**Kick-off: hexacopter camera drone with a stabilised gimbal**

Small film crews and surveyors ask us for a ready-to-fly hexacopter that one person can carry, launch and film with. It must carry its own small camera on a three-axis gimbal. We plan 6,000 aircraft a year.

**Flight**
- Take-off mass: 2,500 g at most. The attachment under the belly takes 480 g in all, gimbal and camera included.
- Hover: 18 minutes with our own gimbal and camera.
- Full thrust: at least 1.6 times the weight at the take-off limit, for wind.
- Landing: level, on open ground, at 3 g and the take-off limit.
- Weather: dry, 0 to 40 °C.

**Picture**
- Pan at least 85° each way, roll 35° each way, tilt from straight down to 45° above level.
- Less than a tenth of the rotors' vibration at hover may reach the camera.
- In flight, no part of the landing gear may lie below the lens's horizon. If something has to move for that, it takes 6 s at most.
- At least 60 mm of air under the level camera when parked.

**Handling**
- With the propellers off, it fits a case with 600 x 530 x 300 mm of room.
- Propellers go on and off without tools, and none can be fitted to the wrong motor.
- The battery is changed without tools. Its casing meets UL 94 V-0.
- The pilot can tell nose from tail by lights, from above and from below.
- The gimbal comes off as one unit for service, without opening the hull.

**Fits with**
- The pilot's 2.4 GHz handset and 5.8 GHz video receiver.
- A micro-USB lead for set-up, with the hull closed.

Processes and suppliers are open.

# The design

## What the numbers ask of the airframe

At 2,500 g the aircraft weighs 24.5 N, so each rotor hovers at 4.1 N and must reach 6.5 N for the wind margin. A 3 g landing puts 74 N on the ground, or 37 N on each of two skids. The belly attachment sees 0.48 x 9.81 x 3 = 14 N.

## Six rotors that fit the case

On a regular hexagon, neighbouring motors stand as far apart as the circle's radius. The case would allow a radius of about 275 mm and 265 mm propellers, which hover on about 12% less power. The arms and their mouldings grow with them, so I first check whether a smaller size suffices.

With a radius of 243 mm and 233 mm propellers, the blades pass 10 mm apart. I estimate 290 W in hover at 2,285 g. Eighteen minutes then take 87 Wh of the 120 Wh in six 5,400 mAh cells (22.2 V). That is enough, and the smaller size stays.

Each propeller sits directly on an outrunner of 420 rpm/V. Full thrust is estimated at 7.6 N. The motor bases and bells are turned from 6061-T6 and the shafts from 420 stainless steel, because the bearing seats and the air gap need that accuracy.

The propellers are glass-filled nylon, moulded over aluminium nuts. Anticlockwise rotors have right-hand M6 threads and black caps; clockwise ones have left-hand threads and silver caps. Each tightens as it runs, and neither nut starts on the other's stud.

## Getting the legs out of the picture

Fixed legs are the simplest. But with the lens 105 mm above the floor and the skids 174 mm to each side, every sideways shot would show them about 30° below the horizon. So the legs swing up by 60°, from 35° off vertical to 5° above level. The lowest part of a raised foot is then 175 mm above the parked floor line, 70 mm above the lens.

A geared servo on the pivot would have to hold the landing moment through its teeth: 37 N x 193 mm x sin 35° = 4.1 N m. I use an M5 screw instead. Its brass nut carries two pins, which swing a forked trunnion. At the end of travel the screw's effective arm is 10 / cos² 30° = 13.3 mm, so a landing pushes it with 4.1 / 0.0133 = 310 N. That goes into a ball thrust bearing good for 2.4 kN at rest, and not into the gearmotor. The slope of the fork's slot adds 178 N across the screw, which a seat at each end takes. The thread's lead angle, about 3°, is well below its friction angle, so it holds without a brake.

Raising a leg is easy. Under 70 g at the skid makes 0.13 N m, at most about 12 N on the screw and less than 0.01 N m at the motor. The motor stalls at about 0.075 N m on 5 V. The stroke is 11.5 mm, or 14.4 turns; at 183 rpm without load that takes 4.7 s.

The leg is a 16 x 14 mm carbon tube. Where it leaves the socket it bends under 37 x sin 35° x 157 mm = 3.3 N m, or 20 MPa. In the hull, a landing pulls with 37 x 120 / 25 = 178 N on each drive's inner pair of screws. Three bulkheads over each drive spread this into the shell.

## A quiet camera under a shaking hull

Geared servos would show their backlash in the picture, so each gimbal axis has a direct brushless motor. A 140 g head that is 10 mm out of balance needs 0.014 N m; the roll and tilt motors are rated at 0.03. Pan carries no weight moment while the aircraft is level and has 0.02 N m.

Four silicone dampers, together about 4 N/mm, carry some 0.23 kg. That gives √(4000 / 0.23) / 2π = 21 Hz against 100 Hz from the rotors, so about 5% should pass. Pins through two of the dampers catch the head if the silicone lets go.

Four leads run through the pan motor's 6 mm bore. A pin on the pan arm meets stops at 95° each way, so they can't wind up when the power is off. Arms, cradle and clamp are milled from 6061-T6, which keeps them stiff at small sections.

## A battery that is also the tail

A hatch on top would cut through the dome just where the GPS needs its place. So the battery slides in from behind, and its end closes the hull. It runs on two rails and plugs itself in at the front. A sprung latch holds it. Six pouch cells leave 5.4 mm under the lid, room to swell by a tenth of the stack. That would squeeze the 6.5 mm foam pad in this gap to 1 mm, so its pressure on the lid has to be worked out. Tray, lid, latch and tail are PC-ABS V0. A deck bridges the battery and carries flight controller, receiver, GPS and compass.

## Shells, lamps and current

At 6,000 a year, moulds suit the hull: two PC-ABS shells with 1.8 mm walls, parted flat on the seam. All openings can be drawn up or down, so neither shell needs a slide. Upper arms end 37 mm from the motor axes, where separate collars cover the pods. There the lower shell carries the rotor alone. With some margin on the thrust that is 9 N x 37 mm = 0.33 N m, so two ribs run through each neck.

A speed controller lies in each arm, with cooling slots toward the arm's root. Its lamps shine through clear windows above and below: green in the front four arms, red in the rear two. Each controller limits its battery draw to 8 A, which keeps the pack within 50 A. Three phase wires run out through the neck; two supply wires and a throttle lead run inward.

## Building and opening it

Motors, boards and deck go into the lower shell. The upper shell and collars close it with 28 screws from below. Leg drives and gimbal are built on the bench, screwed under the belly and plugged in from outside; the legs are then clamped into their drives. The gimbal's four M3 screws enter metal inserts, because they will be undone repeatedly.

## Against the brief

- **Mass:** not shown yet; by estimate, 2,020 g with battery plus 265 g of gimbal and camera is 2,285 g. With the full 480 g under the belly it is 2,500 g, with nothing to spare, so that case is to be tested on the scales, and anything over must come out of the airframe.
- **Belly load, 480 g:** the M3 screws share it unevenly, but with less than 10 N each, which is small. To be tested for the dampers, which would stretch about 3.5 mm at 3 g if all of it hung on them, so that the catch pins engage. Even at rest it would take 0.48 x 9.81 / 4 = 1.18 mm of the pins' 1.2 mm slack, so a head of that weight needs stiffer dampers.
- **Hover, 18 minutes:** to be tested; the estimate uses 73% of the pack.
- **Thrust:** to be tested; 6 x 7.6 / 24.5 = 1.86.
- **Landing:** to be tested. The sums assume both skids touch together; one skid alone would see twice the load.
- **0 to 40 °C, dry:** to be tested. The speed controllers and the battery board are the hot spots, and I want both measured on the first aircraft. Motors and leg drives have no seals.
- **Gimbal angles:** met; pan 95° and roll 45° each way, tilt 135° down to 90° up. Beyond 40° of roll, with the lens straight down or lower, or 60° or more up, the antenna's cap can touch a damper or its pin. Nothing prevents it yet: the roll arm needs a stop at 40°, which still leaves the required 35°.
- **Vibration:** to be tested; about 5% expected.
- **Landing gear below the horizon:** met in level flight, where the lowest parts, the leg sockets at the pivots, stay 56 mm above the lens; missed when the aircraft leans by more than about 15° to one side, or 11° toward a rear foot, which brings a skid below the horizon. Tilted 45° up, the lens sits (28.4 + 5) x sin 45° - 5 = 19 mm higher; that leaves 51 mm over the 340 mm to a rear foot, and about 8° toward it is enough. The flight controller therefore needs a filming mode, still to be programmed, that keeps the lean under 6°, chosen by a switch on the handset; whether it does so in gusts, and what it costs in speed and hold against wind, has to be tested in flight. With the mode off, a harder lean still misses this point. I have yet to ask whether that is allowed while nobody films; if not, the limit must always be on. A wide lens looking level sideways still sees a skid from roughly 18° above the horizon.
- **Leg time:** to be tested; about 5 s expected.
- **Air under the camera:** met; 71 mm under the cradle's ears when level. At full roll the antenna comes down to about 42 mm.
- **Case:** met; 535 x 470 x 270 mm.
- **Propellers and battery without tools:** met, by handed threads and the latch.
- **V-0 casing:** open until a grade is named; it must be rated V-0 not only at the tray's 1.3 mm wall but also at the 1 mm of the lid's tongues.
- **Lights:** met, above and below.
- **Gimbal as a unit:** met; four screws and one plug.
- **Radio links and USB:** USB is met, with a micro-USB socket reached through the belly. The 2.4 GHz receiver and 5.8 GHz transmitter match by band; the handset's protocol and the video format have to be asked for before both modules are chosen.

design.py (build123d, millimetres) builds the pieces and their assembly, and ends with product, the parts list, where each made piece names the folder of its shop programs. Its other words: bodies: what moves as one, the first standing still; joins: how the copies of a body hold; joints: a tree, each at 0 in the pose drawn; stops: copies that meet at the end of a range; loops: pins that close a linkage; couples: gears, screws, belts and cables; followers: pushed along until they touch; cables: drawn only; order: each copy with the way it comes from, and how far; show: about six seconds of the product at work; limbs: a latch, tab or flap that bends as part of its piece; yearly: how many are made in a year; spec: the ratings, loads, sizes and flows of such a product; drives: what moves each axis; tools: tool points with their payload; balances: it walks, flies, swims or balances. Part 1 of 4:

FILE: design.py
"""Camera hexacopter of the 500 mm class, with retracting legs and a three-axis gimbal. The nose points to -y."""

import math
from bisect import bisect
from functools import cache
from itertools import accumulate

from build123d import *


DRAFT, BOSS_DRAFT = 1, 0.7
# Screws for plastic: pilot, clearance hole, boss.
SMALL_PILOT, SMALL_CLEAR, SMALL_BOSS = 1.8, 2.4, 4.6
LARGE_PILOT, LARGE_CLEAR, LARGE_BOSS = 2.3, 3.2, 6

# ---- Airframe. Heights in the shells count from the seam.
MOTOR_CIRCLE = 243
SEAM = 225.5
WALL = 1.8
BELLY = -35.5
BLEND = 6  # between arms and hull
MOUTH, TAIL_GAP = 104, 0.3  # where the shells end and the battery's tail begins
NECK = 37  # from the motor's axis to the collar's seam
# Arms on the +x side: bearing of the motor, heading from the motor to the root.
ARMS = {"front": (-60, 123), "side": (0, 199), "rear": (60, 252)}
ALL_ARMS = [(kind, hand) for kind in ARMS for hand in (1, -1)]
# Along an arm from its motor: place, half width, height, depth.
TIP_ROWS = [(0, 24.5, 10.5, 8), (10, 22.5, 9.6, 7.9), (19, 17.5, 8.4, 7.4), (28, 13.7, 8, 6.7), (38, 12.5, 8.3, 6.6), (72, 14.3, 11.3, 11.5),
            (90, 15.4, 12.6, 14.1), (103, 16.2, 13.4, 15.9)]
ROOT_ROWS = {"front": [(123, 20, 13.9, 20), (145, 25, 14.2, 25), (165, 25, 13.6, 27), (190, 19, 11, 25)],
             "side": [(130, 18, 14.6, 19.3), (165, 19.5, 16.2, 22), (200, 20.5, 17, 24), (245, 14, 12, 20)],
             "rear": [(130, 18, 14.6, 19.3), (165, 21, 15.4, 23), (200, 22, 15.4, 26), (250, 16, 11, 22)]}
FULLNESS = {1: 2.1, -1: 3}  # of the arms' upper and lower sections: 2 is an ellipse
# Waterlines of the hull: height, nose, tail, and the half widths at HULL_STATIONS of the length.
HULL_STATIONS = (0.016, 0.14, 0.3, 0.46, 0.66, 0.84, 0.965)
DOME_ROWS = [(0, -108, 138, 19, 46, 66, 73, 53, 38, 22), (7, -105, 137, 17, 40, 58, 65, 48, 36, 21), (15, -97, 133, 16, 33, 46, 50, 41, 33, 20),
             (24, -85, 120, 15, 26, 35, 38, 34, 27, 16), (32, -68, 97, 13, 24, 29, 31, 28, 23, 13), (38, -49, 70, 10, 19, 23, 24, 22, 18, 9),
             (42, -26, 41, 5.5, 11, 13, 14, 13, 11, 5.5), (43.5, -4, 15, 1.4, 3, 3.6, 3.8, 3.6, 3, 1.6)]
TUB_ROWS = [(0, *DOME_ROWS[0][1:]), (-12, -106, 136, 19, 43, 61, 67, 51, 37, 21.5), (-24, -103, 131, 19, 38, 52, 57, 46, 36, 21),
            (-31, -99, 124, 19, 35, 45, 49, 42, 35, 21), (-34.5, -95, 114, 18, 31, 40, 43, 38, 32, 21), (BELLY, -90, 101, 16, 27, 35, 38, 34, 28, 18)]
# Light windows: half of the shell, from and to along the arm, width at each end.
WINDOWS = {"long": (1, 47, 115, 12, 15), "short": (1, 47, 100, 12, 15), "under": (-1, 72, 101, 12, 13)}
TOP_WINDOW = {"front": "short", "side": "long", "rear": "long"}
WINDOW_ARM = {"long": "side", "short": "front", "under": "side"}
WINDOW_FLANGE, WINDOW_LIP, WINDOW_BOND, WINDOW_PLAY = 1.6, 1.2, 0.15, 0.1
# Cooling slots: first place along the arm, pitch, count, offset across, length, slant.
VENTS = {"front": (113, 10, 3, 1, 17, 103), "side": (145, 9, 4, -1, 14, 66), "rear": (147, 10.5, 3, 0, 22, 42)}
VENT_WIDTH = 3.2
BAND_FROM, BAND_TO, BAND_RISE = NECK + 0.4, NECK + 3.4, 0.4  # a raised band round each neck
# A raised panel on the outer flank of each rear arm: its corners along and across the arm.
PANEL, PANEL_RISE = [(112, 26), (119, 11.5), (160, 16), (190, 12), (214, 3), (227, 8), (227, 26)], 0.6
LIP_FROM, LIP_TO = 40, {"front": 122, "side": 168, "rear": 148}
LIP_INSET, LIP_WIDTH, LIP_HEIGHT = 0.9, 0.85, 1.3
# Shell screws, driven from below through wells
NECK_SCREW, ROOT_SCREW = 41.5, {"front": 147, "side": 128, "rear": 128}
HULL_SCREWS = [(hand * x, y) for x, y in ((52, -30), (31, 78)) for hand in (1, -1)]
COLLAR_SCREWS = [(23, 7), (23, -7)]
WELL_BORE, WELL_BOSS, WELL_FLOOR = 4.6, 7.4, 1.6
ARM_RIBS = {"front": (108,), "side": (121, 138, 180), "rear": (121, 136, 181)}
RIB = 1.1
NECK_RIB_TO = 47.5  # ribs from the collar's screws through the neck
BULKHEAD_FROM, BULKHEAD_TOP = 25.5, -13  # three over each leg, under the power wires
COLLAR_BORE = 36.6
PAD = -36  # the faces under the belly that carry legs and gimbal
INSERT_D, INSERT_LENGTH, INSERT_BOSS = 4, 4, 7.6  # M3 heat-set inserts for the gimbal
LEG_LEAD_AT, LEG_LEAD_HOLE, GIMBAL_WINDOW = (36, -23), 6, (13, 9)  # ways for the legs' plugs and the gimbal's
LATCH_NOTCH, LATCH_WIDTH = 89, 17
CATCH_Y, CATCH_Z = 85, 26

# ---- Rotors. Heights count from the motor's foot.
MOTOR_FOOT = -3.5  # below the seam
MOTOR_D = 34
FOOT_D, FOOT_T, FOOT_SEAT = 32, 4, 2.3
FOOT_HOLES = [(r * math.cos(math.radians(a)), r * math.sin(math.radians(a))) for r, a in ((9.5, 45), (12.5, 135), (9.5, 225), (12.5, 315))]  # 19 and 25 mm pattern
FOOT_VENT_D, FOOT_VENT_R = 5, 11.5
STATOR_D, STATOR_BORE, STATOR_Z, STATOR_H = 28, 12, 10.5, 9
POST_TOP, POST_BORE = 21, 7.6
SHAFT_D, BEARING_D, BEARING_W = 4, 9, 4  # bearing 684
RING_Z, RING_H, RING_BORE = 7, 15.3, 32
BELL_Z, BELL_H, BELL_TOP, BELL_BORE, BELL_SPIGOT = RING_Z + RING_H, 7, 3.5, 6.5, 1.8
BELL_HOLE_D, BELL_HOLES = 6.5, [(11 * math.cos(k * math.pi / 3), 11 * math.sin(k * math.pi / 3)) for k in range(6)]
SHIM_T, CLIP_T, CLIP_GROOVE = 0.3, 0.6, 3.2  # DIN 6799
PROP_Z = BELL_Z + BELL_H
PROP_THREAD, STUD_H = 6, 11  # M6, right hand under black caps and left hand under silver ones
HUB_H, HUB_WAIST, HUB_D = 12.2, 8.2, 17
CAP_D, CAP_H, NUT_D, NUT_DRILL = 15, 6.5, 10, 15
# Along a blade: radius, leading and trailing edge across, height of the chord's middle, pitch angle, thickness.
BLADE_ROWS = [(5, 4.5, -4.5, 8.2, 12, 3.4), (11, 5.5, -7, 7.8, 22, 3), (20, 8, -13, 7.1, 26, 2.6), (30, 9.5, -18, 6.8, 24, 2.4), (45, 9, -16, 7.1, 21, 2.1),
              (70, 7, -12, 7.8, 17, 1.8), (95, 5, -8, 8.6, 14, 1.4), (116.5, 2.4, -4, 9.4, 11, 1)]  # 3.7 N at 6,000 rpm, 7.6 N at full throttle
BLADE_EDGE = 0.8

# ---- Boards and what carries them
BOARD_T, WIRE_HOLE = 1.6, 1.6
ESC_FROM, ESC_SIZE, ESC_Z, ESC_SCREWS = 48, (70, 18), -0.5, (66, 114)
ESC_LAMPS, ESC_UNDER_LAMPS = (61, 79, 96), (79, 94)
ESC_PHASES, ESC_POWER, ESC_SIGNAL = [(50.5, y) for y in (-5.6, 0, 5.6)], [(114.5, 6), (114.5, -6)], 104  # wire pads and the throttle socket's mouth
POWER_Y, POWER_Z, POWER_SIZE, POWER_CORNER = -71, -26, (58, 38), 8
POWER_SCREWS = [(22, 15), (-22, 15), (17, -13), (-17, -13)]
POWER_PADS = {kind: [(25.5, y), (20.5, y - 2)] for kind, y in zip(ARMS, (-4, 2.5, 9))}  # plus and minus of each arm
POWER_LINK_PLUG, POWER_LEG_PLUG, POWER_GIMBAL_PLUG = (0, -15.6), (13, 14.5), (0, -9.5)
XT60_SIZE, XT60_PITCH, XT60_PIN = (15.6, 8.2), 7.2, 3.5
# XT60PW-M: body, and diameter, hole and distance from the mouth of its pins and of its anchors. XT60-F: solder cups and their holes.
SOCKET_LENGTH, SOCKET_PIN, SOCKET_ANCHOR, ANCHOR_PITCH = 18.2, (2.5, 2.7, 16.35), (1.6, 1.9, 10.35), 13.5
PLUG_CUP, PLUG_CUP_HOLE = (4.2, 4), 4.5
DECK_Z, DECK_T, DECK_HALF, DECK_FRONT, DECK_REAR, DECK_NOTCH, DECK_NOSE = 20.2, 1.6, 26.2, -64, 62, 42, (20, -48)
DECK_LEGS, DECK_LEG_W, DECK_FOOT_X, DECK_FOOT_Z = (-40, 32), 14, 31.5, -25
CONTROLLER_Y, CONTROLLER_SIZE, CONTROLLER_SCREW, CONTROLLER_PAD = -17, (36, 42), (14.5, 17.5), (23, 38, 3)
# Sockets: place of the mouth, and the way that it looks.
CONTROLLER_PLUGS = {"power": (4.9, -19.5, -90), "receiver": (-4.9, -19.5, -90), "gps": (0, 19.5, 90), "left": (16.5, -5, 0), "right": (-16.5, -5, 180),
                    "usb": (16.5, 6, 0), "compass": (-16.5, 6, 180)}
CASE_WALL, CASE_H = 1.2, 9.5
GPS_Y, GPS_SCREW, GPS_POST, SHIELD_SIZE, SHIELD_T = 24, 17, 5, (46, 32), 0.2
RECEIVER_Y, COMPASS_AT = -53, (-18, 53)
USB_AT, USB_Z, USB_SCREW = (36.5, 51), -24, 9
USB_WAY = (9.2, 11.4)  # for a micro-USB plug's grip, 8.5 x 10.6

PACK_HALF, PACK_FRONT, PACK_BOTTOM, PACK_TOP, PACK_WALL, PACK_DRAFT = 24, -48, -32.3, 19.5, 1.3, 0.5  # 5.4 over the cells lets them swell by a tenth
PACK_RIM, PACK_FACE = PACK_TOP - PACK_WALL, 21
WELD_RIDGE, WELD_BED = (0.6, 0.45), (1.4, 0.1)  # foot and height of the energy directors, and the bed that their melt fills
CELL_SIZE, CELL_FRONT, CELL_PAD, CELL_END_PAD = (44, 136, 7.3), -34.4, (30, 120, 6.5), (42, 40, 1)
CELL_TAB, TAB_SIZE, TAB_SLOT, INSULATOR_SLOT, INSULATOR_T = 13, (10, 3.9, 0.4), (11, 0.6), (13, 2), 0.8
PACK_BOARD_SIZE, PACK_BOARD_GAP = (44, 45.2), 5  # tab board and battery board stand one before the other
POWER_PINS, POWER_PIN, TAP_PINS, TAP_PIN = [(3.6, 19.2), (3.6, -19.2)], (5, 3.2, 3.4), [(2.5, 2 + 2.54 * k) for k in range(-2, 3)], (0.64, 1)
PLUG_Z = POWER_Z + BOARD_T + XT60_SIZE[1] / 2
TAIL_SCREWS, TAIL_BOSS, TAIL_WELL, TAIL_SPIGOT = [(x, z) for x in (16, -16) for z in (6, -21)], 9, (6, 8.8), 1.5
GAUGE_Y, GAUGE_Z, GAUGE_SIZE, GAUGE_SCREW, GAUGE_LAMPS = 125, -7.5, (34, 14), 13.5, (-6, -2, 2, 6)
PACK_PLUG, GAUGE_PLUG = (-6, 19.8), (-5.5, 3)
BUTTON_DROP, LAMP_RISE = 2.5, 4.5
RAIL_X = 15
LATCH_FOOT, LATCH_ROOT, LATCH_Z, LATCH_T, LATCH_BARB, LATCH_RELIEF = 44, 54, 22.5, 3, 1.2, 1.2
LATCH_KEY_Y, LATCH_KEY = 50.5, (2.2, 2)  # the lid's tongue, which locates the latch for welding

# ---- Legs. A retract unit's origin is its pivot, X outward; a leg hangs along -Z.
PIVOT_X, PIVOT_Z, LEG_SPLAY, LEG_SWING, LEG_LENGTH = 63, 170, 35, 60, 193
LEG_D, SKID_D, TUBE_WALL, SKID_LENGTH = 16, 12, 1, 312
SOCKET_D, SOCKET_FROM, SOCKET_FLOOR, SOCKET_TO = 21, 15.5, 19, 36
EAR_AT, EAR_R, EAR_HALF, SLIT = (13.6, -29), 3.6, 4.5, 1.2
TEE_D, TEE_HEIGHT, TEE_FLOOR, TEE_BAR_D, TEE_BAR, TEE_BLEND, TEE_PLAY = 20, 32, 8, 16.4, 32, 3, 0.2
LEG_SLOT, LEG_KEY = (2, 3.5), (1.9, 3)  # across each end of a leg, and the key in each socket that sets the skid fore and aft
SLEEVE_D, SLEEVE_LENGTH, SLEEVE_PITCH, SLEEVE_GRIP = 24, 64, 16, 0.4
FOOT_RING_D, FOOT_RING_T, FOOT_SPIGOT_D, FOOT_SPIGOT = 19, 1.5, 14.6, 7
# The drive
SCREW_Z, PIVOT_D, PIVOT_BORE, PIVOT_PIN = 10, 3, 3.05, 22
NUT_TRAVEL = 2 * SCREW_Z * math.tan(math.radians(LEG_SWING / 2))
BARREL_D, BARREL_HALF, NUT_PIN_D, NUT_PIN_HALF, LEAD_D, LEAD_PITCH = 9, 4, 3.5, 9.5, 5, 0.8
FORK_HALF, FORK_GAP, FORK_ROOT, HUB_R = 7.6, 4.2, 4.3, 5
GUSSET = [(3, -3), (3, -11), (4.6, -11), (5.5, -6.2), (7.2, -3.6)]  # between neck and fork
FORK_SIDE = [(4.6, 0), (7.5, 6.5), (7.5, 8.8), (4.2, 13.9)]  # half width, and reach from the pivot
THRUST_X, THRUST_D, THRUST_BORE, THRUST_W, THRUST_RING = -16.3, 14, 6, 5, 1.4  # ball thrust bearing F6-14M: 2.4 kN at rest, against 310 N in a landing
THRUST_RIB, THRUST_SEAT, THRUST_FLOAT = 2.8, 0.7, 0.15
GEARMOTOR_X, COUPLING_END, COUPLING_SCREW = -30, -29, -26.8
HOUSING_HALF, HOUSING_IN, HOUSING_OUT, HOUSING_TOP, HOUSING_END = 12.4, -59, 14, SEAM + PAD - PIVOT_Z, 11.4
HOUSING_SCREWS = [(-51, -5.4), (-14, -5.4), (9.4, 16.2)]
HOUSING_FEET, HOUSING_FOOT_Y, FLANGE_T = (-34, -9), 16, 2.4
SWITCH_BOARD_AT, SWITCH_BOARD_SIZE, THIN_BOARD_T = (-1.4, 9.4), (25, 8.6), 0.8
END_SWITCH, PLUNGER_OUT, PLUNGER_TRAVEL = (3, 3.5, 1.5), 0.9, 0.6
LIMIT_PADS, LIMIT_PLUG, LIMIT_WINDOW = [(-10.9, y) for y in (-1.2, 1.2)], (2.4, -0.6), (6.4, 5.4)

# ---- Gimbal and camera
PAN_Y, TILT_Y, TILT_Z = -45, -54, 100
MOUNT_FLANGE, MOUNT_TONGUE, MOUNT_BODY, MOUNT_DEPTH, PLATE_SCREW = (66, 47), (29, 31), (40, 36), 14, (8, 12)
MOUNT_HOLES, MOUNT_RESTS = [(28.5, -3), (-28.5, -3), (10, -27), (-10, -27)], [(27.5, 18), (-27.5, 18)]  # the screws stand clear of plates and dampers
DAMPER_AT, DAMPER_NECK, DAMPER_BORE, DAMPER_D, DAMPER_H = (21.5, 18), 10.5, 8.4, 16, 11.5
DAMPER_LIP, DAMPER_WALL, DAMPER_BALL = 1.8, 1, (5.4, 4.7)  # 30 Shore A: four give 4 N/mm, and the camera rides at 21 Hz under rotors at 100
SAFETY_HEAD, SAFETY_T, SAFETY_PIN, SAFETY_SLACK = 12, 0.8, 3, 1.2  # pins through two of the dampers
PLATE_T, LOWER_PLATE_Z = 1.5, 157
UPPER_PLATE_Z = LOWER_PLATE_Z + PLATE_T + DAMPER_H
STANDOFF_X, STANDOFF_D, STANDOFF_H, SMALL_BOARD_T = 19, 4.2, 6, 1
GIMBAL_BOARD_SIZE, GIMBAL_BOARD_WINGS, GIMBAL_BOARD_TONGUE = (25, 46), (47, 16), (13, 27)
GIMBAL_INLET = (0, -26.1)
GIMBAL_PLUGS = {"pan": (0, 16.5, -90), "roll": (5.2, 6, -90), "tilt": (-5.2, 6, -90), "sensor": (-3.6, -6.5, 90), "camera": (4.2, -6.5, 90)}
GIMBAL_SCREW = 8  # M2 holes at 16 mm
PAN_MOTOR_D, PAN_MOTOR_H, PAN_HUB_D, PAN_HUB_H = 24, 13, 15, 3
PAN_SHAFT, PAN_BORE, PAN_HUB_SCREW = 8, 6, 6  # a four-way plug, 5.7 across its corners, passes the bore
PAN_RANGE, STOP_R, STOP_PIN, STOP_PRESS = 95, 15.5, (3, 20), 0.02
GIMBAL_MOTOR_D, GIMBAL_MOTOR_H, GIMBAL_SHAFT, GIMBAL_SHAFT_OUT = 26, 17.5, 4, 15
ROLL_MOTOR_Y, TILT_MOTOR_X, ARM_PLATE = 41, 36.5, 4.5  # from the camera's axes
PAN_ARM_W, PAN_ARM_TOP, PAN_ARM_T, PAN_ARM_NOSE, ROLL_ARM_H = 11, LOWER_PLATE_Z - PAN_MOTOR_H - PAN_HUB_H - TILT_Z, 5, 9, 12
PAN_NOSE_T, PAN_ARM_STEP, PAN_ARM_UPRIGHT = 3, (18, 22), (30, 36.5)  # room for the camera and the cradle's ears at every roll and tilt
ROLL_HUB = (26, 32)
CAMERA_X, CAMERA_HALF, CAMERA_DEPTH, CAMERA_WALL = (-42, 17), 20, 10, 1.4
LENS_AT, ANTENNA_AT, SHUTTER_AT, MICROPHONE_AT = (2.5, 5), (-1, -4), (-30, 2), (-25.5, -3)
CAMERA_SCREWS = [(-37.5, 15.5), (-37.5, -15.5), (12.5, -15.5), (-16, 15.5)]
CAMERA_BOARD_Y = 0
CARD_X, CARD_SLOT = -26, (12, 1.6)  # for a microSD card, 11 x 1, from below
CRADLE_T, CRADLE_HALF, CRADLE_LUG, LUG_HALF = 2.5, 18, 27, 5.5
CLAMP_X, CLAMP_W, CLAMP_T, CLAMP_SCREW, CLAMP_GAP = -12, 7, 2.6, 25.5, 0.3
SENSOR_X, SENSOR_SIZE, SENSOR_SCREW, SENSOR_PLUG = 0, (26, 14), 10, (3.6, 5.8)

# ---- Leads
PHASE_WIRE, POWER_WIRE, THIN_WIRE, SIGNAL_LEAD, BEND = 1.6, 2.3, 0.85, 1.1, 3.4  # 22, 18 and 28 AWG in silicone, twisted leads; bends, in diameters
SOCKET_MOUTH, SOCKET_TOP = 1.5, 4.3  # JST SH lying and upright: height over the board
OUTLET_TOP, INLET_MOUTH = 7, 1.1  # the same of the gimbal's JST XH and Pico-Lock


# ---------------------------------------------------------------- the skin

def even(rows, count, span):
    """Rows at even steps, on curves that pass through the given ones and never overshoot; the first span columns measure the steps."""
    steps = [math.hypot(b[0] - a[0], max(abs(v - u) for u, v in zip(a[1:span], b[1:span]))) for a, b in zip(rows, rows[1:])]
    rates = [[(v - u) / h for u, v in zip(a, b)] for a, b, h in zip(rows, rows[1:], steps)]
    slopes = [rates[0], *([2 * p * q / (p + q) if p * q > 0 else 0 for p, q in zip(a, b)] for a, b in zip(rates, rates[1:])), rates[-1]]
    out = []
    for i in range(count):
        s, k = i * sum(steps) / (count - 1), 0
        while k < len(steps) - 1 and s > steps[k]:
            s, k = s - steps[k], k + 1
        t, h = s / steps[k], steps[k]
        out.append([(1 + 2 * t) * (1 - t) ** 2 * a + t * (1 - t) ** 2 * h * p + t * t * (3 - 2 * t) * b + t * t * (t - 1) * h * q
                    for a, b, p, q in zip(rows[k], rows[k + 1], slopes[k], slopes[k + 1])])
    return out


def arch(x, half, high, power, lean):
    """Half a superellipse across X, leaning in from the seam for draft, and carried one step past the seam."""
    turns = [k * math.pi / 400 for k in range(401)]
    rise = [abs(math.sin(t)) ** (2 / power) if 0 < k < 400 else 0 for k, t in enumerate(turns)]
    fine = [Vector(x, (half - lean * r) * math.copysign(abs(math.cos(t)) ** (2 / power), math.cos(t)), high * r) for t, r in zip(turns, rise)]
    run = [0, *accumulate((b - a).length for a, b in zip(fine, fine[1:]))]
    spots = [(bisect(run, s := run[-1] * k / 16) - 1, s) for k in range(1, 16)]
    points = [fine[0], *(fine[i] + (fine[i + 1] - fine[i]) * ((s - run[i]) / (run[i + 1] - run[i])) for i, s in spots), fine[-1]]
    up, down = (Vector(0, -lean, way * high).normalized() * (run[-1] / 16) for way in (1, -1))
    points = [points[0] - up, *points, points[-1] + down]
    curve = Edge.make_spline(points, [up, down], parameters=list(range(19)), scale=False)
    return Wire([curve, Edge.make_line(points[-1], points[0])])


@cache
def arm_rows(kind, side, wall):
    """The rows of an arm's upper (1) or lower (-1) half, with the round end of the pod; with a wall, those of the room inside."""
    power, column = FULLNESS[side], 2 if side > 0 else 3
    rows = [(r[0], r[1], r[column]) for r in TIP_ROWS + ROOT_ROWS[kind]]
    near = [(rows[max(k - 1, 0)], rows[min(k + 1, len(rows) - 1)]) for k in range(len(rows))]
    rows = [(r[0], r[1] - wall * math.hypot(1, (b[1] - a[1]) / (b[0] - a[0]) * bool(r[0])), r[2] - wall) for r, (a, b) in zip(rows, near)]
    _, radius, high = rows[0]
    ends = [math.sqrt(1 - f * f) for f in (0.12, 0.2, 0.3, 0.4, 0.5, 0.6, 0.7, 0.8, 0.87, 0.93, 0.98)]
    return even([(-radius * e, radius * math.sqrt(1 - e * e), high * (1 - e ** power) ** (1 / power)) for e in ends] + rows, 44, 3)


def arm_at(kind, place, side, wall=0):
    """Half width and height of an arm at a place along it."""
    rows = arm_rows(kind, side, wall)
    a, b = rows[(k := bisect([r[0] for r in rows], place)) - 1], rows[k]
    return [u + (v - u) * (place - a[0]) / (b[0] - a[0]) for u, v in zip(a[1:], b[1:])]


@cache
def arm_body(kind, side, wall=0):
    return Solid.make_loft([arch(x, half, side * high, FULLNESS[side], 0.06 * high) for x, half, high in arm_rows(kind, side, wall)])


def arm_place(kind, hand):
    """An arm's frame on the seam: the origin on its motor's axis, X toward its root."""
    bearing, heading = ARMS[kind]
    x, y = MOTOR_CIRCLE * math.cos(math.radians(bearing)), MOTOR_CIRCLE * math.sin(math.radians(bearing))
    return Pos(hand * x, y) * Rot(0, 0, heading if hand > 0 else 180 - heading)


def waterline(z, nose, tail, *widths):
    """Forty points round the hull, from the tail."""
    points = [(0, nose, z), *((w, nose + f * (tail - nose), z) for w, f in zip(widths, HULL_STATIONS)), (0, tail, z)]
    steps = (0, 4.2, 10.4, 17.2, 23.6, 31, 37.6, 43.6, 48.2)
    curve = Edge.make_spline(points, [(widths[0] / 4.1, 0, 0), (-widths[-1] / 4.2, 0, 0)], parameters=list(steps), scale=False)
    spline = curve.geom_adaptor()
    half = [Vector(spline.Value(steps[-1] * k / 20)) for k in range(21)]
    return [Vector(-p.X, p.Y, z) for p in half[:0:-1]] + half[:-1]


def ring_loft(rings):
    sections = []
    for ring in rings:
        across = (ring[1] - ring[-1]) / 2
        sections.append(Wire([Edge.make_spline([*ring, ring[0]], [across, across], parameters=list(range(41)), scale=False)]))
    return Solid.make_loft(sections)


@cache
def hull_grid(side, wall):
    """The waterlines of the dome (1) or the tub (-1), from just past the seam; with a wall, those of the room inside."""
    rows = even(DOME_ROWS if side > 0 else TUB_ROWS, 18 if side > 0 else 14, 3)
    grid = [waterline(*r) for r in [[2 * a - b for a, b in zip(*rows[:2])], *rows]]
    if not wall:
        return grid
    inside = []
    for i, ring in enumerate(grid):
        below, above = grid[max(i - 1, 0)], grid[min(i + 1, len(grid) - 1)]
        normals = [(ring[(k + 1) % 40] - ring[k - 1]).cross(above[k] - below[k]).normalized() * side for k in range(40)]
        if i == 0:
            normals = [Vector(n.X, n.Y) / (1 - n.Z ** 2) for n in normals]
        inside.append([p - (n if i < len(grid) - 1 else Vector(0, 0, side)) * wall for p, n in zip(ring, normals)])
    return inside


@cache
def hull_body(side, wall=0):
    return ring_loft(hull_grid(side, wall))


def slab(x=(-500, 500), y=(-500, 500), z=(-500, 500)):
    """A box between limits."""
    return Solid.make_box(x[1] - x[0], y[1] - y[0], z[1] - z[0], Plane((x[0], y[0], z[0])))


def beyond(place, lean):
    """All that lies on the -X side of a face at that place, which leans toward +X as it leaves the seam."""
    rise = 60 * math.tan(math.radians(lean))
    outline = [(place, 0), (place + rise, 60), (place - 70, 60), (place - 70, -60), (place + rise, -60)]
    return Solid.extrude(Face(Wire.make_polygon([(x, -60, z) for x, z in outline])), (0, 120, 0))


def behind_mouth():
    return Rot(0, 0, -90) * beyond(-MOUTH, 0.6)


@cache
def skin(side, wall=0):
    """Hull and six arms, blended into one solid, on one side of the seam; with a wall, the room inside. The upper arms end at the collars."""
    arms = {kind: arm_body(kind, side, wall).cut(beyond(NECK + 0.1, DRAFT)) if side > 0 else arm_body(kind, side, wall) for kind in ARMS}
    past = lambda z: slab(z=(-99, -z) if side > 0 else (z, 99))
    whole = hull_body(side, wall).fuse(*(arm_place(kind, hand) * arms[kind] for kind, hand in ALL_ARMS)).cut(past(0.4)).solid()
    curved = [face.edges() for face in whole.faces().filter_by(GeomType.BSPLINE)]
    creases = [e for e in whole.edges() if e.length > 5 and sum(e in edges for edges in curved) == 2]
    return whole.fillet(BLEND + wall, creases).cut(past(0)).cut(behind_mouth()).solid()


def reliefs(side):
    """What stands proud of the skin: the bands round the necks and, on top, the rear arms' panels."""
    other_half = slab(z=sorted((0, -side * 40)))
    ends = beyond(BAND_FROM, DRAFT), Rot(0, 0, 180) * beyond(-BAND_TO, DRAFT), slab(x=(BAND_TO + 30, 300))
    bands = {kind: arm_body(kind, side, -BAND_RISE).cut(other_half, *ends).solid() for kind in ARMS}
    proud = [arm_place(kind, hand) * bands[kind] for kind, hand in ALL_ARMS]
    if side > 0:
        plan = extrude(outline(level(-0.5), PANEL, 4), 20, taper=3, mode=Mode.PRIVATE)
        panel = arm_place("rear", 1) * arm_body("rear", side, -PANEL_RISE).intersect(plan).solid().cut(other_half).solid()
        proud += [panel, panel.mirror(Plane.YZ)]
    return proud


@cache
def outside(side):
    return skin(side).fuse(*reliefs(side)).solid()


def hollowed(outer, room):
    """The wall between a body and its room, both of which end on the same flat faces."""
    faces, inner = [], list(room.faces())
    for face in outer.faces():
        if face.geom_type == GeomType.PLANE:
            plane = Plane(face)
            open_ends = [f for f in inner if f.geom_type == GeomType.PLANE and f.normal_at().dot(plane.z_dir) > 0.99999
                         and abs(plane.to_local_coords(f.center()).Z) < 1e-4]
            inner = [f for f in inner if f not in open_ends]
            faces += face.cut(*open_ends).faces() if open_ends else [face]
        else:
            faces.append(face)
    return Solid(Shell(faces + inner))


# ---------------------------------------------------------------- features that many pieces share

X, Y, Z = Vector(1, 0, 0), Vector(0, 1, 0), Vector(0, 0, 1)


def post(start, way, d, length, draft=0.0):
    """A boss or a hole of diameter d at its start, which widens by the draft."""
    plane = Plane(start, z_dir=way)
    if not draft:
        return Solid.make_cylinder(d / 2, length, plane)
    return Solid.make_cone(d / 2, d / 2 + length * math.tan(math.radians(draft)), length, plane)


def pilot(start, way, d, length):
    """A cored hole for a screw, which narrows as it goes in."""
    return post(start, way, d + 0.05, length, -BOSS_DRAFT)


def outline(plane, points, radius=0):
    with BuildSketch(plane) as sketch:
        with BuildLine():
            Polyline(*points, close=True)
        make_face()
        if radius:
            fillet(sketch.vertices(), radius)
    return sketch.sketch


def block(plane, width, height, length, draft=0.0, radius=0, at=(0, 0)):
    """A rectangle on a plane, drawn out along the plane's normal and narrowing by the draft."""
    shrink = length * math.tan(math.radians(draft))
    wedge = Solid.make_wedge(width, length, height, shrink, shrink, width - shrink, height - shrink)
    if radius:
        wedge = wedge.fillet(radius, [e for e in wedge.edges() if abs((e @ 1 - e @ 0).Y) > length / 2])
    return plane.location * Pos(at[0] - width / 2, at[1] + height / 2) * Rot(90, 0, 0) * wedge


def level(z, way=1):
    """The level plane at a height, looking up or down, with X along x."""
    return Plane((0, 0, z), x_dir=X, z_dir=Z * way)


def front(y, way=-1):
    """The upright plane at y with X along x; looking toward -y, its Y is up."""
    return Plane((0, y, 0), x_dir=X, z_dir=Y * way)


def turned(profile, radius=None):
    """A body of revolution about Z from (radius, height) corners; a corner with a third number is reached by an arc of that radius."""
    with BuildPart() as part:
        with BuildSketch(Plane.XZ):
            with BuildLine():
                for a, b in zip(profile, [*profile[1:], profile[0]]):
                    RadiusArc(a[:2], b[:2], b[2]) if len(b) > 2 else Line(a[:2], b[:2])
            make_face()
        revolve(axis=Axis.Z)
    return part.part.solid()


def bare_board(size, thickness, holes, radius=2):
    with BuildPart() as part:
        with BuildSketch():
            RectangleRounded(*size, radius)
            for x, y, d in holes:
                with Locations((x, y)):
                    Circle(d / 2, mode=Mode.SUBTRACT)
        extrude(amount=thickness)
    return part.part


def four(x, y):
    return [(x, y), (-x, y), (-x, -y), (x, -y)]


def on_arm(kind, hand, s, across=0, z=0):
    """A point of an arm; across counts alike on both hands."""
    return (arm_place(kind, hand) * Pos(s, across * hand, z)).position


# ---------------------------------------------------------------- airframe

SHELL_SCREWS = [on_arm(kind, hand, s) for kind, hand in ALL_ARMS for s in (NECK_SCREW, ROOT_SCREW[kind])] + [Vector(p) for p in HULL_SCREWS]
RETRACT_SCREWS = [(hand * (PIVOT_X + x), way * HOUSING_FOOT_Y) for hand in (1, -1) for x in HOUSING_FEET for way in (1, -1)]
MOUNT_SCREWS = [(x, PAN_Y + y) for x, y in MOUNT_HOLES]
DECK_SCREWS = [(hand * DECK_FOOT_X, y) for y in DECK_LEGS for hand in (1, -1)]
USB_SCREWS = [(USB_AT[0], USB_AT[1] + way * USB_SCREW) for way in (1, -1)]
LEAD_HOLES = [(hand * LEG_LEAD_AT[0], hand * LEG_LEAD_AT[1]) for hand in (1, -1)]
OUTLET_Y = POWER_Y + POWER_GIMBAL_PLUG[1]


def window_opening(name, grow=0.0, draft=0.0):
    """A window's outline, drawn through the wall from the seam outward."""
    side, start, end, narrow, wide = WINDOWS[name]
    a, b, ra, rb = start + narrow / 2, end - wide / 2, narrow / 2 + grow, wide / 2 + grow
    sin = (rb - ra) / (b - a)
    cos = math.sqrt(1 - sin * sin)
    with BuildPart() as part:
        with BuildSketch(level(side * 2, side)):
            with BuildLine():
                outer = ThreePointArc((a - ra * sin, ra * cos), (a - ra, 0), (a - ra * sin, -ra * cos))
                inner = ThreePointArc((b - rb * sin, -rb * cos), (b + rb, 0), (b - rb * sin, rb * cos))
                Line(outer @ 1, inner @ 0)
                Line(inner @ 1, outer @ 0)
            make_face()
        extrude(amount=18, taper=draft)
    return part.part.solid()


def vent_slots(kind, hand):
    first, pitch, count, offset, length, slant = VENTS[kind]
    with BuildPart() as part:
        with BuildSketch(level(20, -1)):
            with Locations(*[(first + k * pitch, -offset * hand) for k in range(count)]):
                SlotOverall(length, VENT_WIDTH + 0.3, rotation=-slant * hand)
        extrude(amount=15, taper=DRAFT)
    return [arm_place(kind, hand) * s for s in part.solids()]


@cache
def arm_lips(kind, play):
    """The tongues along both sides of an upper arm; with play, their rebates in the lower arm."""
    places = [LIP_FROM - play + (LIP_TO[kind] - LIP_FROM + 2 * play) * k / 14 for k in range(15)]
    insets = (LIP_INSET - play, LIP_INSET + LIP_WIDTH + 10 * play)
    with BuildPart() as part:
        with BuildSketch(level(10 * play)):
            for way in (1, -1):
                with BuildLine():
                    outer, inner = (Spline(*[(s, way * (arm_at(kind, s, 1)[0] - inset)) for s in places]) for inset in insets)
                    Line(outer @ 0, inner @ 0)
                    Line(outer @ 1, inner @ 1)
                make_face()
        extrude(amount=LIP_HEIGHT + 12 * play, dir=-Z)
    return part.solids()


def all_lips(play):
    return [arm_place(kind, hand) * lip for kind, hand in ALL_ARMS for lip in arm_lips(kind, play)]


def cross_ribs(side):
    """Ribs across the arms, three millimetres high under the crown."""
    ribs = []
    for kind, hand in ALL_ARMS:
        for s in ARM_RIBS[kind]:
            top = arm_at(kind, s, side, WALL)[1] - 3
            ribs.append(arm_place(kind, hand) * block(level(side * (top + 6), -side), RIB + 0.15, 34, 6, BOSS_DRAFT, at=(s, 0)))
    return ribs


@cache
def upper_room():
    with BuildPart() as part:
        add(skin(1, WALL))
        add([post(p - Z, Z, SMALL_BOSS, 34, BOSS_DRAFT) for p in SHELL_SCREWS], mode=Mode.SUBTRACT)
        add(cross_ribs(1), mode=Mode.SUBTRACT)
        add(block(level(CATCH_Z + 14, -1), LATCH_WIDTH + 4, 1.9, 14, BOSS_DRAFT, at=(0, -CATCH_Y - 0.8)), mode=Mode.SUBTRACT)  # the battery's catch
    return part.part.solid()


def upper_pilots():
    depths = [6.4, 12] * len(ALL_ARMS) + [8, 8, 15, 15]
    return [pilot(p - Z, Z, SMALL_PILOT, depth + 1) for p, depth in zip(SHELL_SCREWS, depths)]


@cache
def upper_openings():
    """Windows, cooling slots and the notch for the battery's latch."""
    windows = [arm_place(kind, hand) * window_opening(TOP_WINDOW[kind], 0.3, DRAFT) for kind, hand in ALL_ARMS]
    notch = block(level(40, -1), LATCH_WIDTH + 0.4, 24, 18, DRAFT, 2.5, at=(0, -LATCH_NOTCH - 11.8))
    return windows, [slot for arm in ALL_ARMS for slot in vent_slots(*arm)] + [notch]


def make_upper_shell():
    windows, slots = upper_openings()
    with BuildPart() as part:
        add(hollowed(outside(1), upper_room()))
        add(windows + slots + upper_pilots(), mode=Mode.SUBTRACT)
        add(all_lips(0))
    return part.part


def wells():
    return SHELL_SCREWS + [on_arm(kind, hand, *p) for kind, hand in ALL_ARMS for p in COLLAR_SCREWS]


def motor_seats():
    return [(arm_place(*arm) * Pos(x, y, MOTOR_FOOT)).position for arm in ALL_ARMS for x, y in FOOT_HOLES]


def board_posts():
    """Top and length of the pilot hole of each boss that carries a board or the deck."""
    return ([(on_arm(kind, hand, s, 0, ESC_Z), depth) for kind, hand in ALL_ARMS for s, depth in zip(ESC_SCREWS, (8, 14.5))]
            + [(Vector(x, POWER_Y + y, POWER_Z), 7) for x, y in POWER_SCREWS] + [(Vector(x, y, DECK_FOOT_Z), 8) for x, y in DECK_SCREWS]
            + [(Vector(x, y, USB_Z), 7.5) for x, y in USB_SCREWS])


def load_ribs():
    """Two ribs through each neck, where the lower shell carries the pod alone, and the bulkheads that take the legs' moment."""
    necks = [arm_place(*arm) * block(level(1, -1), NECK_RIB_TO - s, RIB, 9, -0.5, at=((s + NECK_RIB_TO) / 2, y)) for arm in ALL_ARMS for s, y in COLLAR_SCREWS]
    return necks + [block(level(BULKHEAD_TOP, -1), 60, RIB, BULKHEAD_TOP - BELLY, -0.5, at=(hand * (BULKHEAD_FROM + 30), way * HOUSING_FOOT_Y)) for hand in (1, -1) for way in (1, 0, -1)]


@cache
def lower_room():
    seat_rib = turned([(10.3, -9), (11.7, -9), (11.6, MOTOR_FOOT - 0.6), (10.4, MOTOR_FOOT - 0.6)])
    with BuildPart() as part:
        add(skin(-1, WALL))
        add([post(p + Z, -Z, WELL_BOSS, 38, BOSS_DRAFT) for p in wells()], mode=Mode.SUBTRACT)
        add([post(p, -Z, 9, 6, DRAFT) for p in motor_seats()] + [arm_place(*arm) * seat_rib for arm in ALL_ARMS], mode=Mode.SUBTRACT)
        add([post(p, -Z, SMALL_BOSS, depth + 7, BOSS_DRAFT) for p, depth in board_posts()], mode=Mode.SUBTRACT)
        add([post((x, y, PAD + 9.5), -Z, LARGE_BOSS, 9, BOSS_DRAFT) for x, y in RETRACT_SCREWS if abs(x) < 50], mode=Mode.SUBTRACT)
        add([post((x, y, PAD + INSERT_LENGTH + 2.4), -Z, INSERT_BOSS, 6, BOSS_DRAFT) for x, y in MOUNT_SCREWS], mode=Mode.SUBTRACT)
        ribs = cross_ribs(-1) + load_ribs()
        for hand in (1, -1):  # the battery's rails, with a stop at the front and a guide at each side
            ribs += [block(level(BELLY + 1), 1.3, 130, PACK_BOTTOM - BELLY - 1, DRAFT, at=(hand * RAIL_X, PACK_FRONT + 69)),
                     block(level(BELLY + 1), 6, 1.62, 7, BOSS_DRAFT, at=(hand * RAIL_X, PACK_FRONT - 0.37)), block(level(BELLY + 1), 1.5, 22, 13, BOSS_DRAFT, at=(hand * (PACK_HALF + 0.85), 58))]
        add(ribs, mode=Mode.SUBTRACT)
    return part.part.solid()


@cache
def belly_pads():
    """Level seats for legs and gimbal, and one in the middle for the sprue."""
    flank = Pos(0, 0, WALL / 2) * skin(-1)  # the outer seats rise to the middle of the wall
    pad = lambda x, y, height, d=LARGE_BOSS + 0.6: post((x, y, PAD), Z, d, height, DRAFT)
    return ([pad(x, y, 17).cut(flank) if abs(x) > 50 else pad(x, y, 1.8) for x, y in [*RETRACT_SCREWS, (0, 0)]]
            + [pad(x, PAN_Y + y, 1.8, INSERT_BOSS - 0.4) for x, y in MOUNT_HOLES + MOUNT_RESTS])


@cache
def lower_openings():
    """What is formed from below: windows, screw wells, pilot holes, and the ways for leads and the service plug."""
    windows = [arm_place(*arm) * window_opening("under", 0.3, DRAFT) for arm in ALL_ARMS]
    holes = [post(p - Z * WELL_FLOOR, -Z, WELL_BORE, 40, BOSS_DRAFT) for p in wells()] + [post(p + Z, -Z, SMALL_CLEAR, 3) for p in wells()]
    holes += [post(p - Z * FOOT_SEAT, -Z, 6.2, 4, DRAFT) for p in motor_seats()] + [post(p + Z * 0.5, -Z, 3.3, 3) for p in motor_seats()]
    holes += [pilot((x, y, PAD - 1), Z, LARGE_PILOT, 10 if abs(x) > 50 else 9) for x, y in RETRACT_SCREWS]
    holes += [post((x, y, PAD - 1), Z, INSERT_D, INSERT_LENGTH + 2.1) for x, y in MOUNT_SCREWS]
    holes += [post((x, y, BELLY + 5), -Z, LEG_LEAD_HOLE, 7, DRAFT) for x, y in LEAD_HOLES]
    holes += [block(level(BELLY - 1), *USB_WAY, 8, DRAFT, 1.5, at=USB_AT), block(level(BELLY - 1), *GIMBAL_WINDOW, 4, DRAFT, 1.5, at=(0, OUTLET_Y))]
    return windows, holes


def lower_pilots():
    return [pilot(p + Z, -Z, SMALL_PILOT, depth + 1) for p, depth in board_posts()]


def make_lower_shell():
    windows, holes = lower_openings()
    with BuildPart() as part:
        add(hollowed(outside(-1), lower_room()))
        add(belly_pads())
        add(windows + holes + lower_pilots() + all_lips(0.1), mode=Mode.SUBTRACT)
    return part.part


@cache
def pod_top(wall=0):
    return arm_body("side", 1, wall).cut(slab(z=(-20, 0))).cut(Rot(0, 0, 180) * beyond(0.1 - NECK, DRAFT), slab(x=(NECK + 30, 300))).solid()


@cache
def collar_room():
    return pod_top(WALL).cut(*(post((s, y, -1), Z, SMALL_BOSS, 12, BOSS_DRAFT) for s, y in COLLAR_SCREWS)).solid()


def collar_bore():
    return post((0, 0, 1), Z, COLLAR_BORE, 12, DRAFT)


def collar_pilots():
    return [pilot((s, y, -1), Z, SMALL_PILOT, 6.6) for s, y in COLLAR_SCREWS]


def make_motor_collar():
    with BuildPart() as part:
        add(hollowed(pod_top(), collar_room()))
        add([collar_bore(), *collar_pilots()], mode=Mode.SUBTRACT)
    return part.part


def window_layer(name, depth, grow, draft=0.0):
    """What lies under the arm's skin from a depth on, within the window's outline."""
    return arm_body(WINDOW_ARM[name], WINDOWS[name][0], depth).intersect(window_opening(name, grow, draft)).solid()


def make_light_window(name):
    """A lens that stands flush in its opening, on a flange that is bonded under the wall."""
    with BuildPart() as part:
        add(window_layer(name, 0, WINDOW_PLAY, DRAFT))
        add(window_layer(name, WALL + WINDOW_BOND, WINDOW_FLANGE))
        add(window_layer(name, WALL + WINDOW_BOND + WINDOW_LIP, WINDOW_FLANGE + 2), mode=Mode.SUBTRACT)
    return part.part


# ---------------------------------------------------------------- rotors

LEAD_IN = 0.3
BEARING_SEAT = BEARING_D - 0.005  # K7
BASE_OUTSIDE = [(STATOR_BORE / 2 - LEAD_IN, POST_TOP), (STATOR_BORE / 2 - 0.02, POST_TOP - LEAD_IN), (STATOR_BORE / 2 - 0.02, STATOR_Z), (7, STATOR_Z),
                (7, FOOT_T), (FOOT_D / 2 - LEAD_IN, FOOT_T), (FOOT_D / 2, FOOT_T - LEAD_IN), (FOOT_D / 2, 0)]
FOOT_VENTS = [(FOOT_VENT_R * x, FOOT_VENT_R * y) for x, y in ((1, 0), (0, 1), (-1, 0), (0, -1))]


def make_motor_base():
    seat = BEARING_SEAT / 2
    inside = [(seat + LEAD_IN, 0), (seat, LEAD_IN), (seat, BEARING_W), (POST_BORE / 2, BEARING_W), (POST_BORE / 2, POST_TOP - BEARING_W),
              (seat, POST_TOP - BEARING_W), (seat, POST_TOP - LEAD_IN), (seat + LEAD_IN, POST_TOP)]
    with BuildPart() as part:
        add(turned(BASE_OUTSIDE + inside))
        with BuildSketch():
            with Locations(*FOOT_HOLES):
                Circle(1.5)
            with Locations(*FOOT_VENTS):
                Circle(FOOT_VENT_D / 2)
        extrude(amount=FOOT_T, mode=Mode.SUBTRACT)
    return part.part


def make_wound_stator():
    with BuildPart() as part:
        with BuildSketch():
            Circle(STATOR_D / 2)
            Circle(STATOR_D / 2 - 0.9, mode=Mode.SUBTRACT)
            with PolarLocations(STATOR_D / 2, 12, 15):
                Rectangle(3, 1.6, mode=Mode.SUBTRACT)
            with PolarLocations(10.4, 12):
                Rectangle(6.2, 1.9)
            Circle(7.6)
            Circle(STATOR_BORE / 2, mode=Mode.SUBTRACT)
        extrude(amount=STATOR_H)
        with Locations((0, 0, STATOR_H / 2)):
            with PolarLocations(10.3, 12):
                Box(4.6, 3.9, STATOR_H + 4)
    return part.part


def make_magnet_set():
    with BuildPart() as part:
        with BuildSketch():
            Circle(RING_BORE / 2 - 0.03)
            Circle(STATOR_D / 2 + 0.3, mode=Mode.SUBTRACT)
            with PolarLocations(STATOR_D / 2, 14):
                Rectangle(3.2, 1.4, mode=Mode.SUBTRACT)
        extrude(amount=STATOR_H + 1)
    return part.part


def make_flux_ring():
    with BuildPart() as part:
        with BuildSketch():
            Circle(MOTOR_D / 2)
            Circle(RING_BORE / 2, mode=Mode.SUBTRACT)
        extrude(amount=RING_H)
        chamfer(part.edges().filter_by(GeomType.CIRCLE).sort_by(SortBy.RADIUS)[:2].sort_by(Axis.Z)[-1], LEAD_IN)
    return part.part


BELL_INSIDE, BELL_PRESS, BELL_EDGE = 29.6, 0.05, 0.8

def make_motor_bell():
    spigot = (RING_BORE + BELL_PRESS) / 2
    with BuildPart() as part:
        add(turned([(BELL_BORE / 2, BELL_H), (MOTOR_D / 2 - BELL_EDGE, BELL_H), (MOTOR_D / 2, BELL_H - BELL_EDGE), (MOTOR_D / 2, 0), (spigot, 0),
                    (spigot, LEAD_IN - BELL_SPIGOT), (spigot - LEAD_IN, -BELL_SPIGOT), (BELL_INSIDE / 2, -BELL_SPIGOT), (BELL_INSIDE / 2, BELL_H - BELL_TOP),
                    (BELL_BORE / 2, BELL_H - BELL_TOP)]))
        with BuildSketch():
            with Locations(*BELL_HOLES):
                Circle(BELL_HOLE_D / 2)
        extrude(amount=BELL_H, mode=Mode.SUBTRACT)
    return part.part


SHAFT_END, SHAFT_COLLAR, SHAFT_SHOULDER, SHAFT_PRESS, THREAD_RELIEF = -2.1, 8, 5.4, 0.04, (4.6, 1.8)
COLLAR_Z = PROP_Z - BELL_TOP


def make_motor_shaft():
    r, seat, stud, relief = SHAFT_D / 2, (BELL_BORE + SHAFT_PRESS) / 2, PROP_THREAD / 2, THREAD_RELIEF[0] / 2
    groove, top = -SHIM_T - CLIP_T - 0.05, PROP_Z + STUD_H
    with BuildPart() as part:
        add(turned([(0, SHAFT_END), (r - LEAD_IN, SHAFT_END), (r, SHAFT_END + LEAD_IN), (r, groove), (CLIP_GROOVE / 2, groove), (CLIP_GROOVE / 2, -SHIM_T), (r, -SHIM_T),
                    (r, POST_TOP), (SHAFT_SHOULDER / 2, POST_TOP), (SHAFT_SHOULDER / 2, COLLAR_Z - 1.5), (SHAFT_COLLAR / 2, COLLAR_Z - 1.5), (SHAFT_COLLAR / 2, COLLAR_Z),
                    (seat, COLLAR_Z), (seat, PROP_Z - 0.5), (stud, PROP_Z - 0.2), (relief, PROP_Z - 0.2), (relief, PROP_Z - 0.2 + THREAD_RELIEF[1]),
                    (stud, PROP_Z - 0.2 + THREAD_RELIEF[1]), (stud, top - 0.7), (stud - 0.7, top), (0, top)]))
    return part.part


NUT_GROOVE = (8.6, 5, 2)  # diameter, height and width of the groove that holds the nut in its hub; the shank below it is knurled
CAP_R = (CAP_D ** 2 / 4 + CAP_H ** 2) / (2 * CAP_H)
NUT_OUTSIDE = [(NUT_D / 2, 0), (NUT_D / 2, NUT_GROOVE[1]), (NUT_GROOVE[0] / 2, NUT_GROOVE[1]), (NUT_GROOVE[0] / 2, sum(NUT_GROOVE[1:])), (NUT_D / 2, sum(NUT_GROOVE[1:])),
               (NUT_D / 2, HUB_H), (CAP_D / 2, HUB_H), (0, HUB_H + CAP_H, -CAP_R)]
NUT_TAP = STUD_H + 1.5


def make_propeller_nut():
    core = PROP_THREAD / 2 - 0.5
    with BuildPart() as part:
        add(turned([*NUT_OUTSIDE, (0, NUT_DRILL + 1.5), (core, NUT_DRILL), (core, NUT_TAP), (PROP_THREAD / 2, NUT_TAP), (PROP_THREAD / 2, 0.4), (PROP_THREAD / 2 + 0.4, 0)]))
    return part.part


def blade_line(row, lift):
    """Leading edge, crest and trailing edge of a section; lift is 1 on the back, -1 on the face and 0 on the camber line."""
    r, lead, trail, z, pitch, thick = row
    middle, slope, crest = (lead + trail) / 2, math.tan(math.radians(pitch)), lead + 0.45 * (trail - lead)
    camber = 0.035 * (lead - trail) * min(r / 30, 1)
    return [Vector(r, y, z + (y - middle) * slope + bulge + lift * t / 2) for y, bulge, t in ((lead, 0, BLADE_EDGE), (crest, camber, thick), (trail, 0, BLADE_EDGE))]


@cache
def blade_rows():
    return even(BLADE_ROWS, 20, 3)


def hub_body():
    return turned([(0, 0), (6.2, 0), (HUB_D / 2, HUB_WAIST, -16), (7.8, HUB_H, -12), (0, HUB_H)])


@cache
def propeller_body():
    """Hub and blades of the propeller that turns anticlockwise, seen from above."""
    sections = []
    for row in blade_rows():
        back, face = blade_line(row, 1), blade_line(row, -1)
        sections.append(Wire([Edge.make_spline(back, parameters=[0, 0.45, 1]), Edge.make_line(back[2], face[2]),
                              Edge.make_spline(face[::-1], parameters=[0, 0.55, 1]), Edge.make_line(face[0], back[0])]))
    blade = Solid.make_loft(sections)
    return hub_body().fuse(blade, Rot(0, 0, 180) * blade).solid()


def make_propeller(hand):
    with BuildPart() as part:
        add(propeller_body())
        add(turned([(0, 0), *NUT_OUTSIDE[:6], (0, HUB_H)]), mode=Mode.SUBTRACT)
        if hand < 0:
            mirror(about=Plane.XZ, mode=Mode.REPLACE)
    return part.part


# ---------------------------------------------------------------- boards and what carries them

ESC_MIDDLE = ESC_FROM + ESC_SIZE[0] / 2
SOCKET_PINS = [(way * XT60_PITCH / 2, POWER_SIZE[1] / 2 - SOCKET_PIN[2]) for way in (1, -1)]
SOCKET_ANCHORS = [(way * ANCHOR_PITCH / 2, POWER_SIZE[1] / 2 - SOCKET_ANCHOR[2]) for way in (1, -1)]
DECK_TOP = DECK_Z + DECK_T
CONTROLLER_Z = DECK_TOP + CONTROLLER_PAD[2]


def make_speed_controller():
    return bare_board(ESC_SIZE, BOARD_T, [(s - ESC_MIDDLE, 0, SMALL_CLEAR) for s in ESC_SCREWS] + [(s - ESC_MIDDLE, y, WIRE_HOLE) for s, y in ESC_PHASES + ESC_POWER])


POWER_OUTLINE = [(x * POWER_SIZE[0] / 2 - x * dx, y * POWER_SIZE[1] / 2 + dy) for x, y, dx, dy in
                 ((1, 1, 0, 0), (-1, 1, 0, 0), (-1, -1, 0, POWER_CORNER), (-1, -1, POWER_CORNER, 0), (1, -1, POWER_CORNER, 0), (1, -1, 0, POWER_CORNER))]


def make_power_board():
    with BuildPart() as part:
        with BuildSketch():
            Polygon(*POWER_OUTLINE, align=None)
            with Locations(*POWER_SCREWS):
                Circle(SMALL_CLEAR / 2, mode=Mode.SUBTRACT)
            with Locations(*SOCKET_PINS):
                Circle(SOCKET_PIN[1] / 2, mode=Mode.SUBTRACT)
            with Locations(*SOCKET_ANCHORS):
                Circle(SOCKET_ANCHOR[1] / 2, mode=Mode.SUBTRACT)
            with Locations(*[(hand * x, y) for pads in POWER_PADS.values() for x, y in pads for hand in (1, -1)]):
                Circle(WIRE_HOLE / 2, mode=Mode.SUBTRACT)
        extrude(amount=BOARD_T)
    return part.part


def make_battery_socket():
    """XT60PW-M: the origin is on its axis at the mouth, which looks toward +y."""
    with BuildPart() as part:
        add(block(front(0), *XT60_SIZE, SOCKET_LENGTH, radius=1))
        add(block(front(0), 13.6, 6.4, 7.8, radius=1), mode=Mode.SUBTRACT)
        add([post((way * XT60_PITCH / 2, -1, 0), -Y, XT60_PIN, 8) for way in (1, -1)])
        add([post((x, -SOCKET_PIN[2], 0), -Z, SOCKET_PIN[0], 7.2) for x, _ in SOCKET_PINS])
        add([block(level(-3, -1), 0.4, SOCKET_ANCHOR[0], 3.8, at=(x, SOCKET_ANCHOR[2])) for x, _ in SOCKET_ANCHORS])
    return part.part


def make_battery_plug():
    """XT60-F: the origin is on its board's face, and it looks toward -y."""
    shoulder = PACK_BOARD_Y - BOARD_T - (POWER_Y + POWER_SIZE[1] / 2) - 0.2
    with BuildPart() as part:
        add([block(front(0), *XT60_SIZE, shoulder, radius=1), block(front(-shoulder), 13.3, 6.1, 7.5, 0.5, radius=1)])
        add([post((way * XT60_PITCH / 2, -shoulder, 0), -Y, XT60_PIN, 8) for way in (1, -1)], mode=Mode.SUBTRACT)
        add([post((way * XT60_PITCH / 2, 0, 0), Y, *PLUG_CUP) for way in (1, -1)])
    return part.part


GPS_POSTS = [(way * GPS_SCREW, GPS_Y) for way in (1, -1)]


def deck_leg_room(y):
    return block(level(DECK_TOP, -1), 130, DECK_LEG_W, DECK_TOP - DECK_FOOT_Z, DRAFT, at=(0, -y))


def make_deck():
    """A bridge over the battery, which guides it and carries controller, receiver, GPS and compass."""
    drop, lean = DECK_TOP - DECK_FOOT_Z, math.tan(math.radians(0.6))
    inner = DECK_HALF - DECK_T
    with BuildPart() as part:
        with BuildSketch(level(DECK_Z)) as plan:
            half = [(DECK_NOSE[0], DECK_FRONT), (DECK_HALF, DECK_NOSE[1]), (DECK_HALF, DECK_REAR)]
            Polygon(*half, *((-x, y) for x, y in half[::-1]), align=None)
            fillet(plan.vertices(), 4)
            with Locations((0, DECK_NOTCH + 15)):
                RectangleRounded(LATCH_WIDTH + 3, 30, 3, mode=Mode.SUBTRACT)
        extrude(amount=DECK_T)
        for hand in (1, -1):
            for y in DECK_LEGS:
                foot = DECK_HALF + drop * lean
                side = [(inner, DECK_TOP), (DECK_HALF, DECK_TOP), (foot, DECK_FOOT_Z + DECK_T), (DECK_FOOT_X + 3, DECK_FOOT_Z + DECK_T), (DECK_FOOT_X + 3, DECK_FOOT_Z),
                        (foot - DECK_T, DECK_FOOT_Z)]
                leg = extrude(outline(front(y), [(hand * x, z) for x, z in side]), DECK_LEG_W, both=True, mode=Mode.PRIVATE)
                add(leg & deck_leg_room(y))
        add([post((x, y, DECK_TOP + GPS_POST), -Z, SMALL_BOSS, GPS_POST, DRAFT) for x, y in GPS_POSTS])
        add([post((x, y, DECK_Z), Z, SMALL_PILOT, 9) for x, y in GPS_POSTS], mode=Mode.SUBTRACT)
        add([post((x, y, DECK_FOOT_Z), Z, SMALL_CLEAR, DECK_T) for x, y in DECK_SCREWS], mode=Mode.SUBTRACT)
    return part.part


def make_flight_controller():
    return bare_board(CONTROLLER_SIZE, BOARD_T, [(x, y, SMALL_CLEAR) for x, y in four(*CONTROLLER_SCREW)])


CASE_SIZE = [v + 2 * CASE_WALL + 0.4 for v in CONTROLLER_SIZE]


def case_body():
    return block(level(0), *CASE_SIZE, CASE_H, DRAFT, 3.4)


def make_controller_case():
    """The flight controller is screwed in from below; leads leave through a notch in each side."""
    with BuildPart() as part:
        add(case_body())
        add(block(level(0), *(v - 2 * CASE_WALL for v in CASE_SIZE), CASE_H - CASE_WALL, DRAFT, 2.2), mode=Mode.SUBTRACT)
        add([post((x, y, BOARD_T), Z, SMALL_BOSS - 0.4, CASE_H - BOARD_T - 0.5, DRAFT) for x, y in four(*CONTROLLER_SCREW)])
        add([pilot((x, y, BOARD_T), Z, SMALL_PILOT, 6.4) for x, y in four(*CONTROLLER_SCREW)], mode=Mode.SUBTRACT)
        add([block(level(0), 50, 26, 5.6, 3), block(level(0), 19, 54, 5.6, 3)], mode=Mode.SUBTRACT)
    return part.part


def make_pad(length, width, thickness):
    with BuildPart() as part:
        with BuildSketch():
            RectangleRounded(length, width, 2)
        extrude(amount=thickness)
    return part.part


SHIELD_HOLE = 5.2


def make_gps_shield():
    return bare_board(SHIELD_SIZE, SHIELD_T, [(way * GPS_SCREW, 0, SHIELD_HOLE) for way in (1, -1)], 3)


def make_gps_module():
    with BuildPart() as part:
        add(bare_board((40, 28), BOARD_T, [(way * GPS_SCREW, 0, SMALL_CLEAR) for way in (1, -1)]))
        add([block(level(BOARD_T), 25, 25, 4, radius=3), block(level(0, -1), 16, 12.2, 2.4), post((0, 2, BOARD_T + 4), Z, 2.5, 0.6)])
    return part.part


def make_module(length, width, height):
    """A small bought board with its screening can."""
    with BuildPart() as part:
        add([block(level(0), length, width, 1.2, radius=1), block(level(1.2), length - 5, width - 5, height - 1.2, radius=0.5)])
    return part.part


def make_usb_board():
    with BuildPart() as part:
        add(bare_board((11, 2 * USB_SCREW + 5), BOARD_T, [(0, way * USB_SCREW, SMALL_CLEAR) for way in (1, -1)]))
        add(block(level(0, -1), 3, 7.6, 6, radius=0.8))
        add(block(level(-6), 2, 6.8, 4.5, radius=0.5), mode=Mode.SUBTRACT)
    return part.part


# ---------------------------------------------------------------- battery

PACK_LENGTH, PACK_MIDDLE = MOUTH - PACK_FRONT, (MOUTH + PACK_FRONT) / 2
PACK_FLOOR = PACK_BOTTOM + PACK_WALL
PLUG_SLOT = XT60_SIZE[0] + 0.6
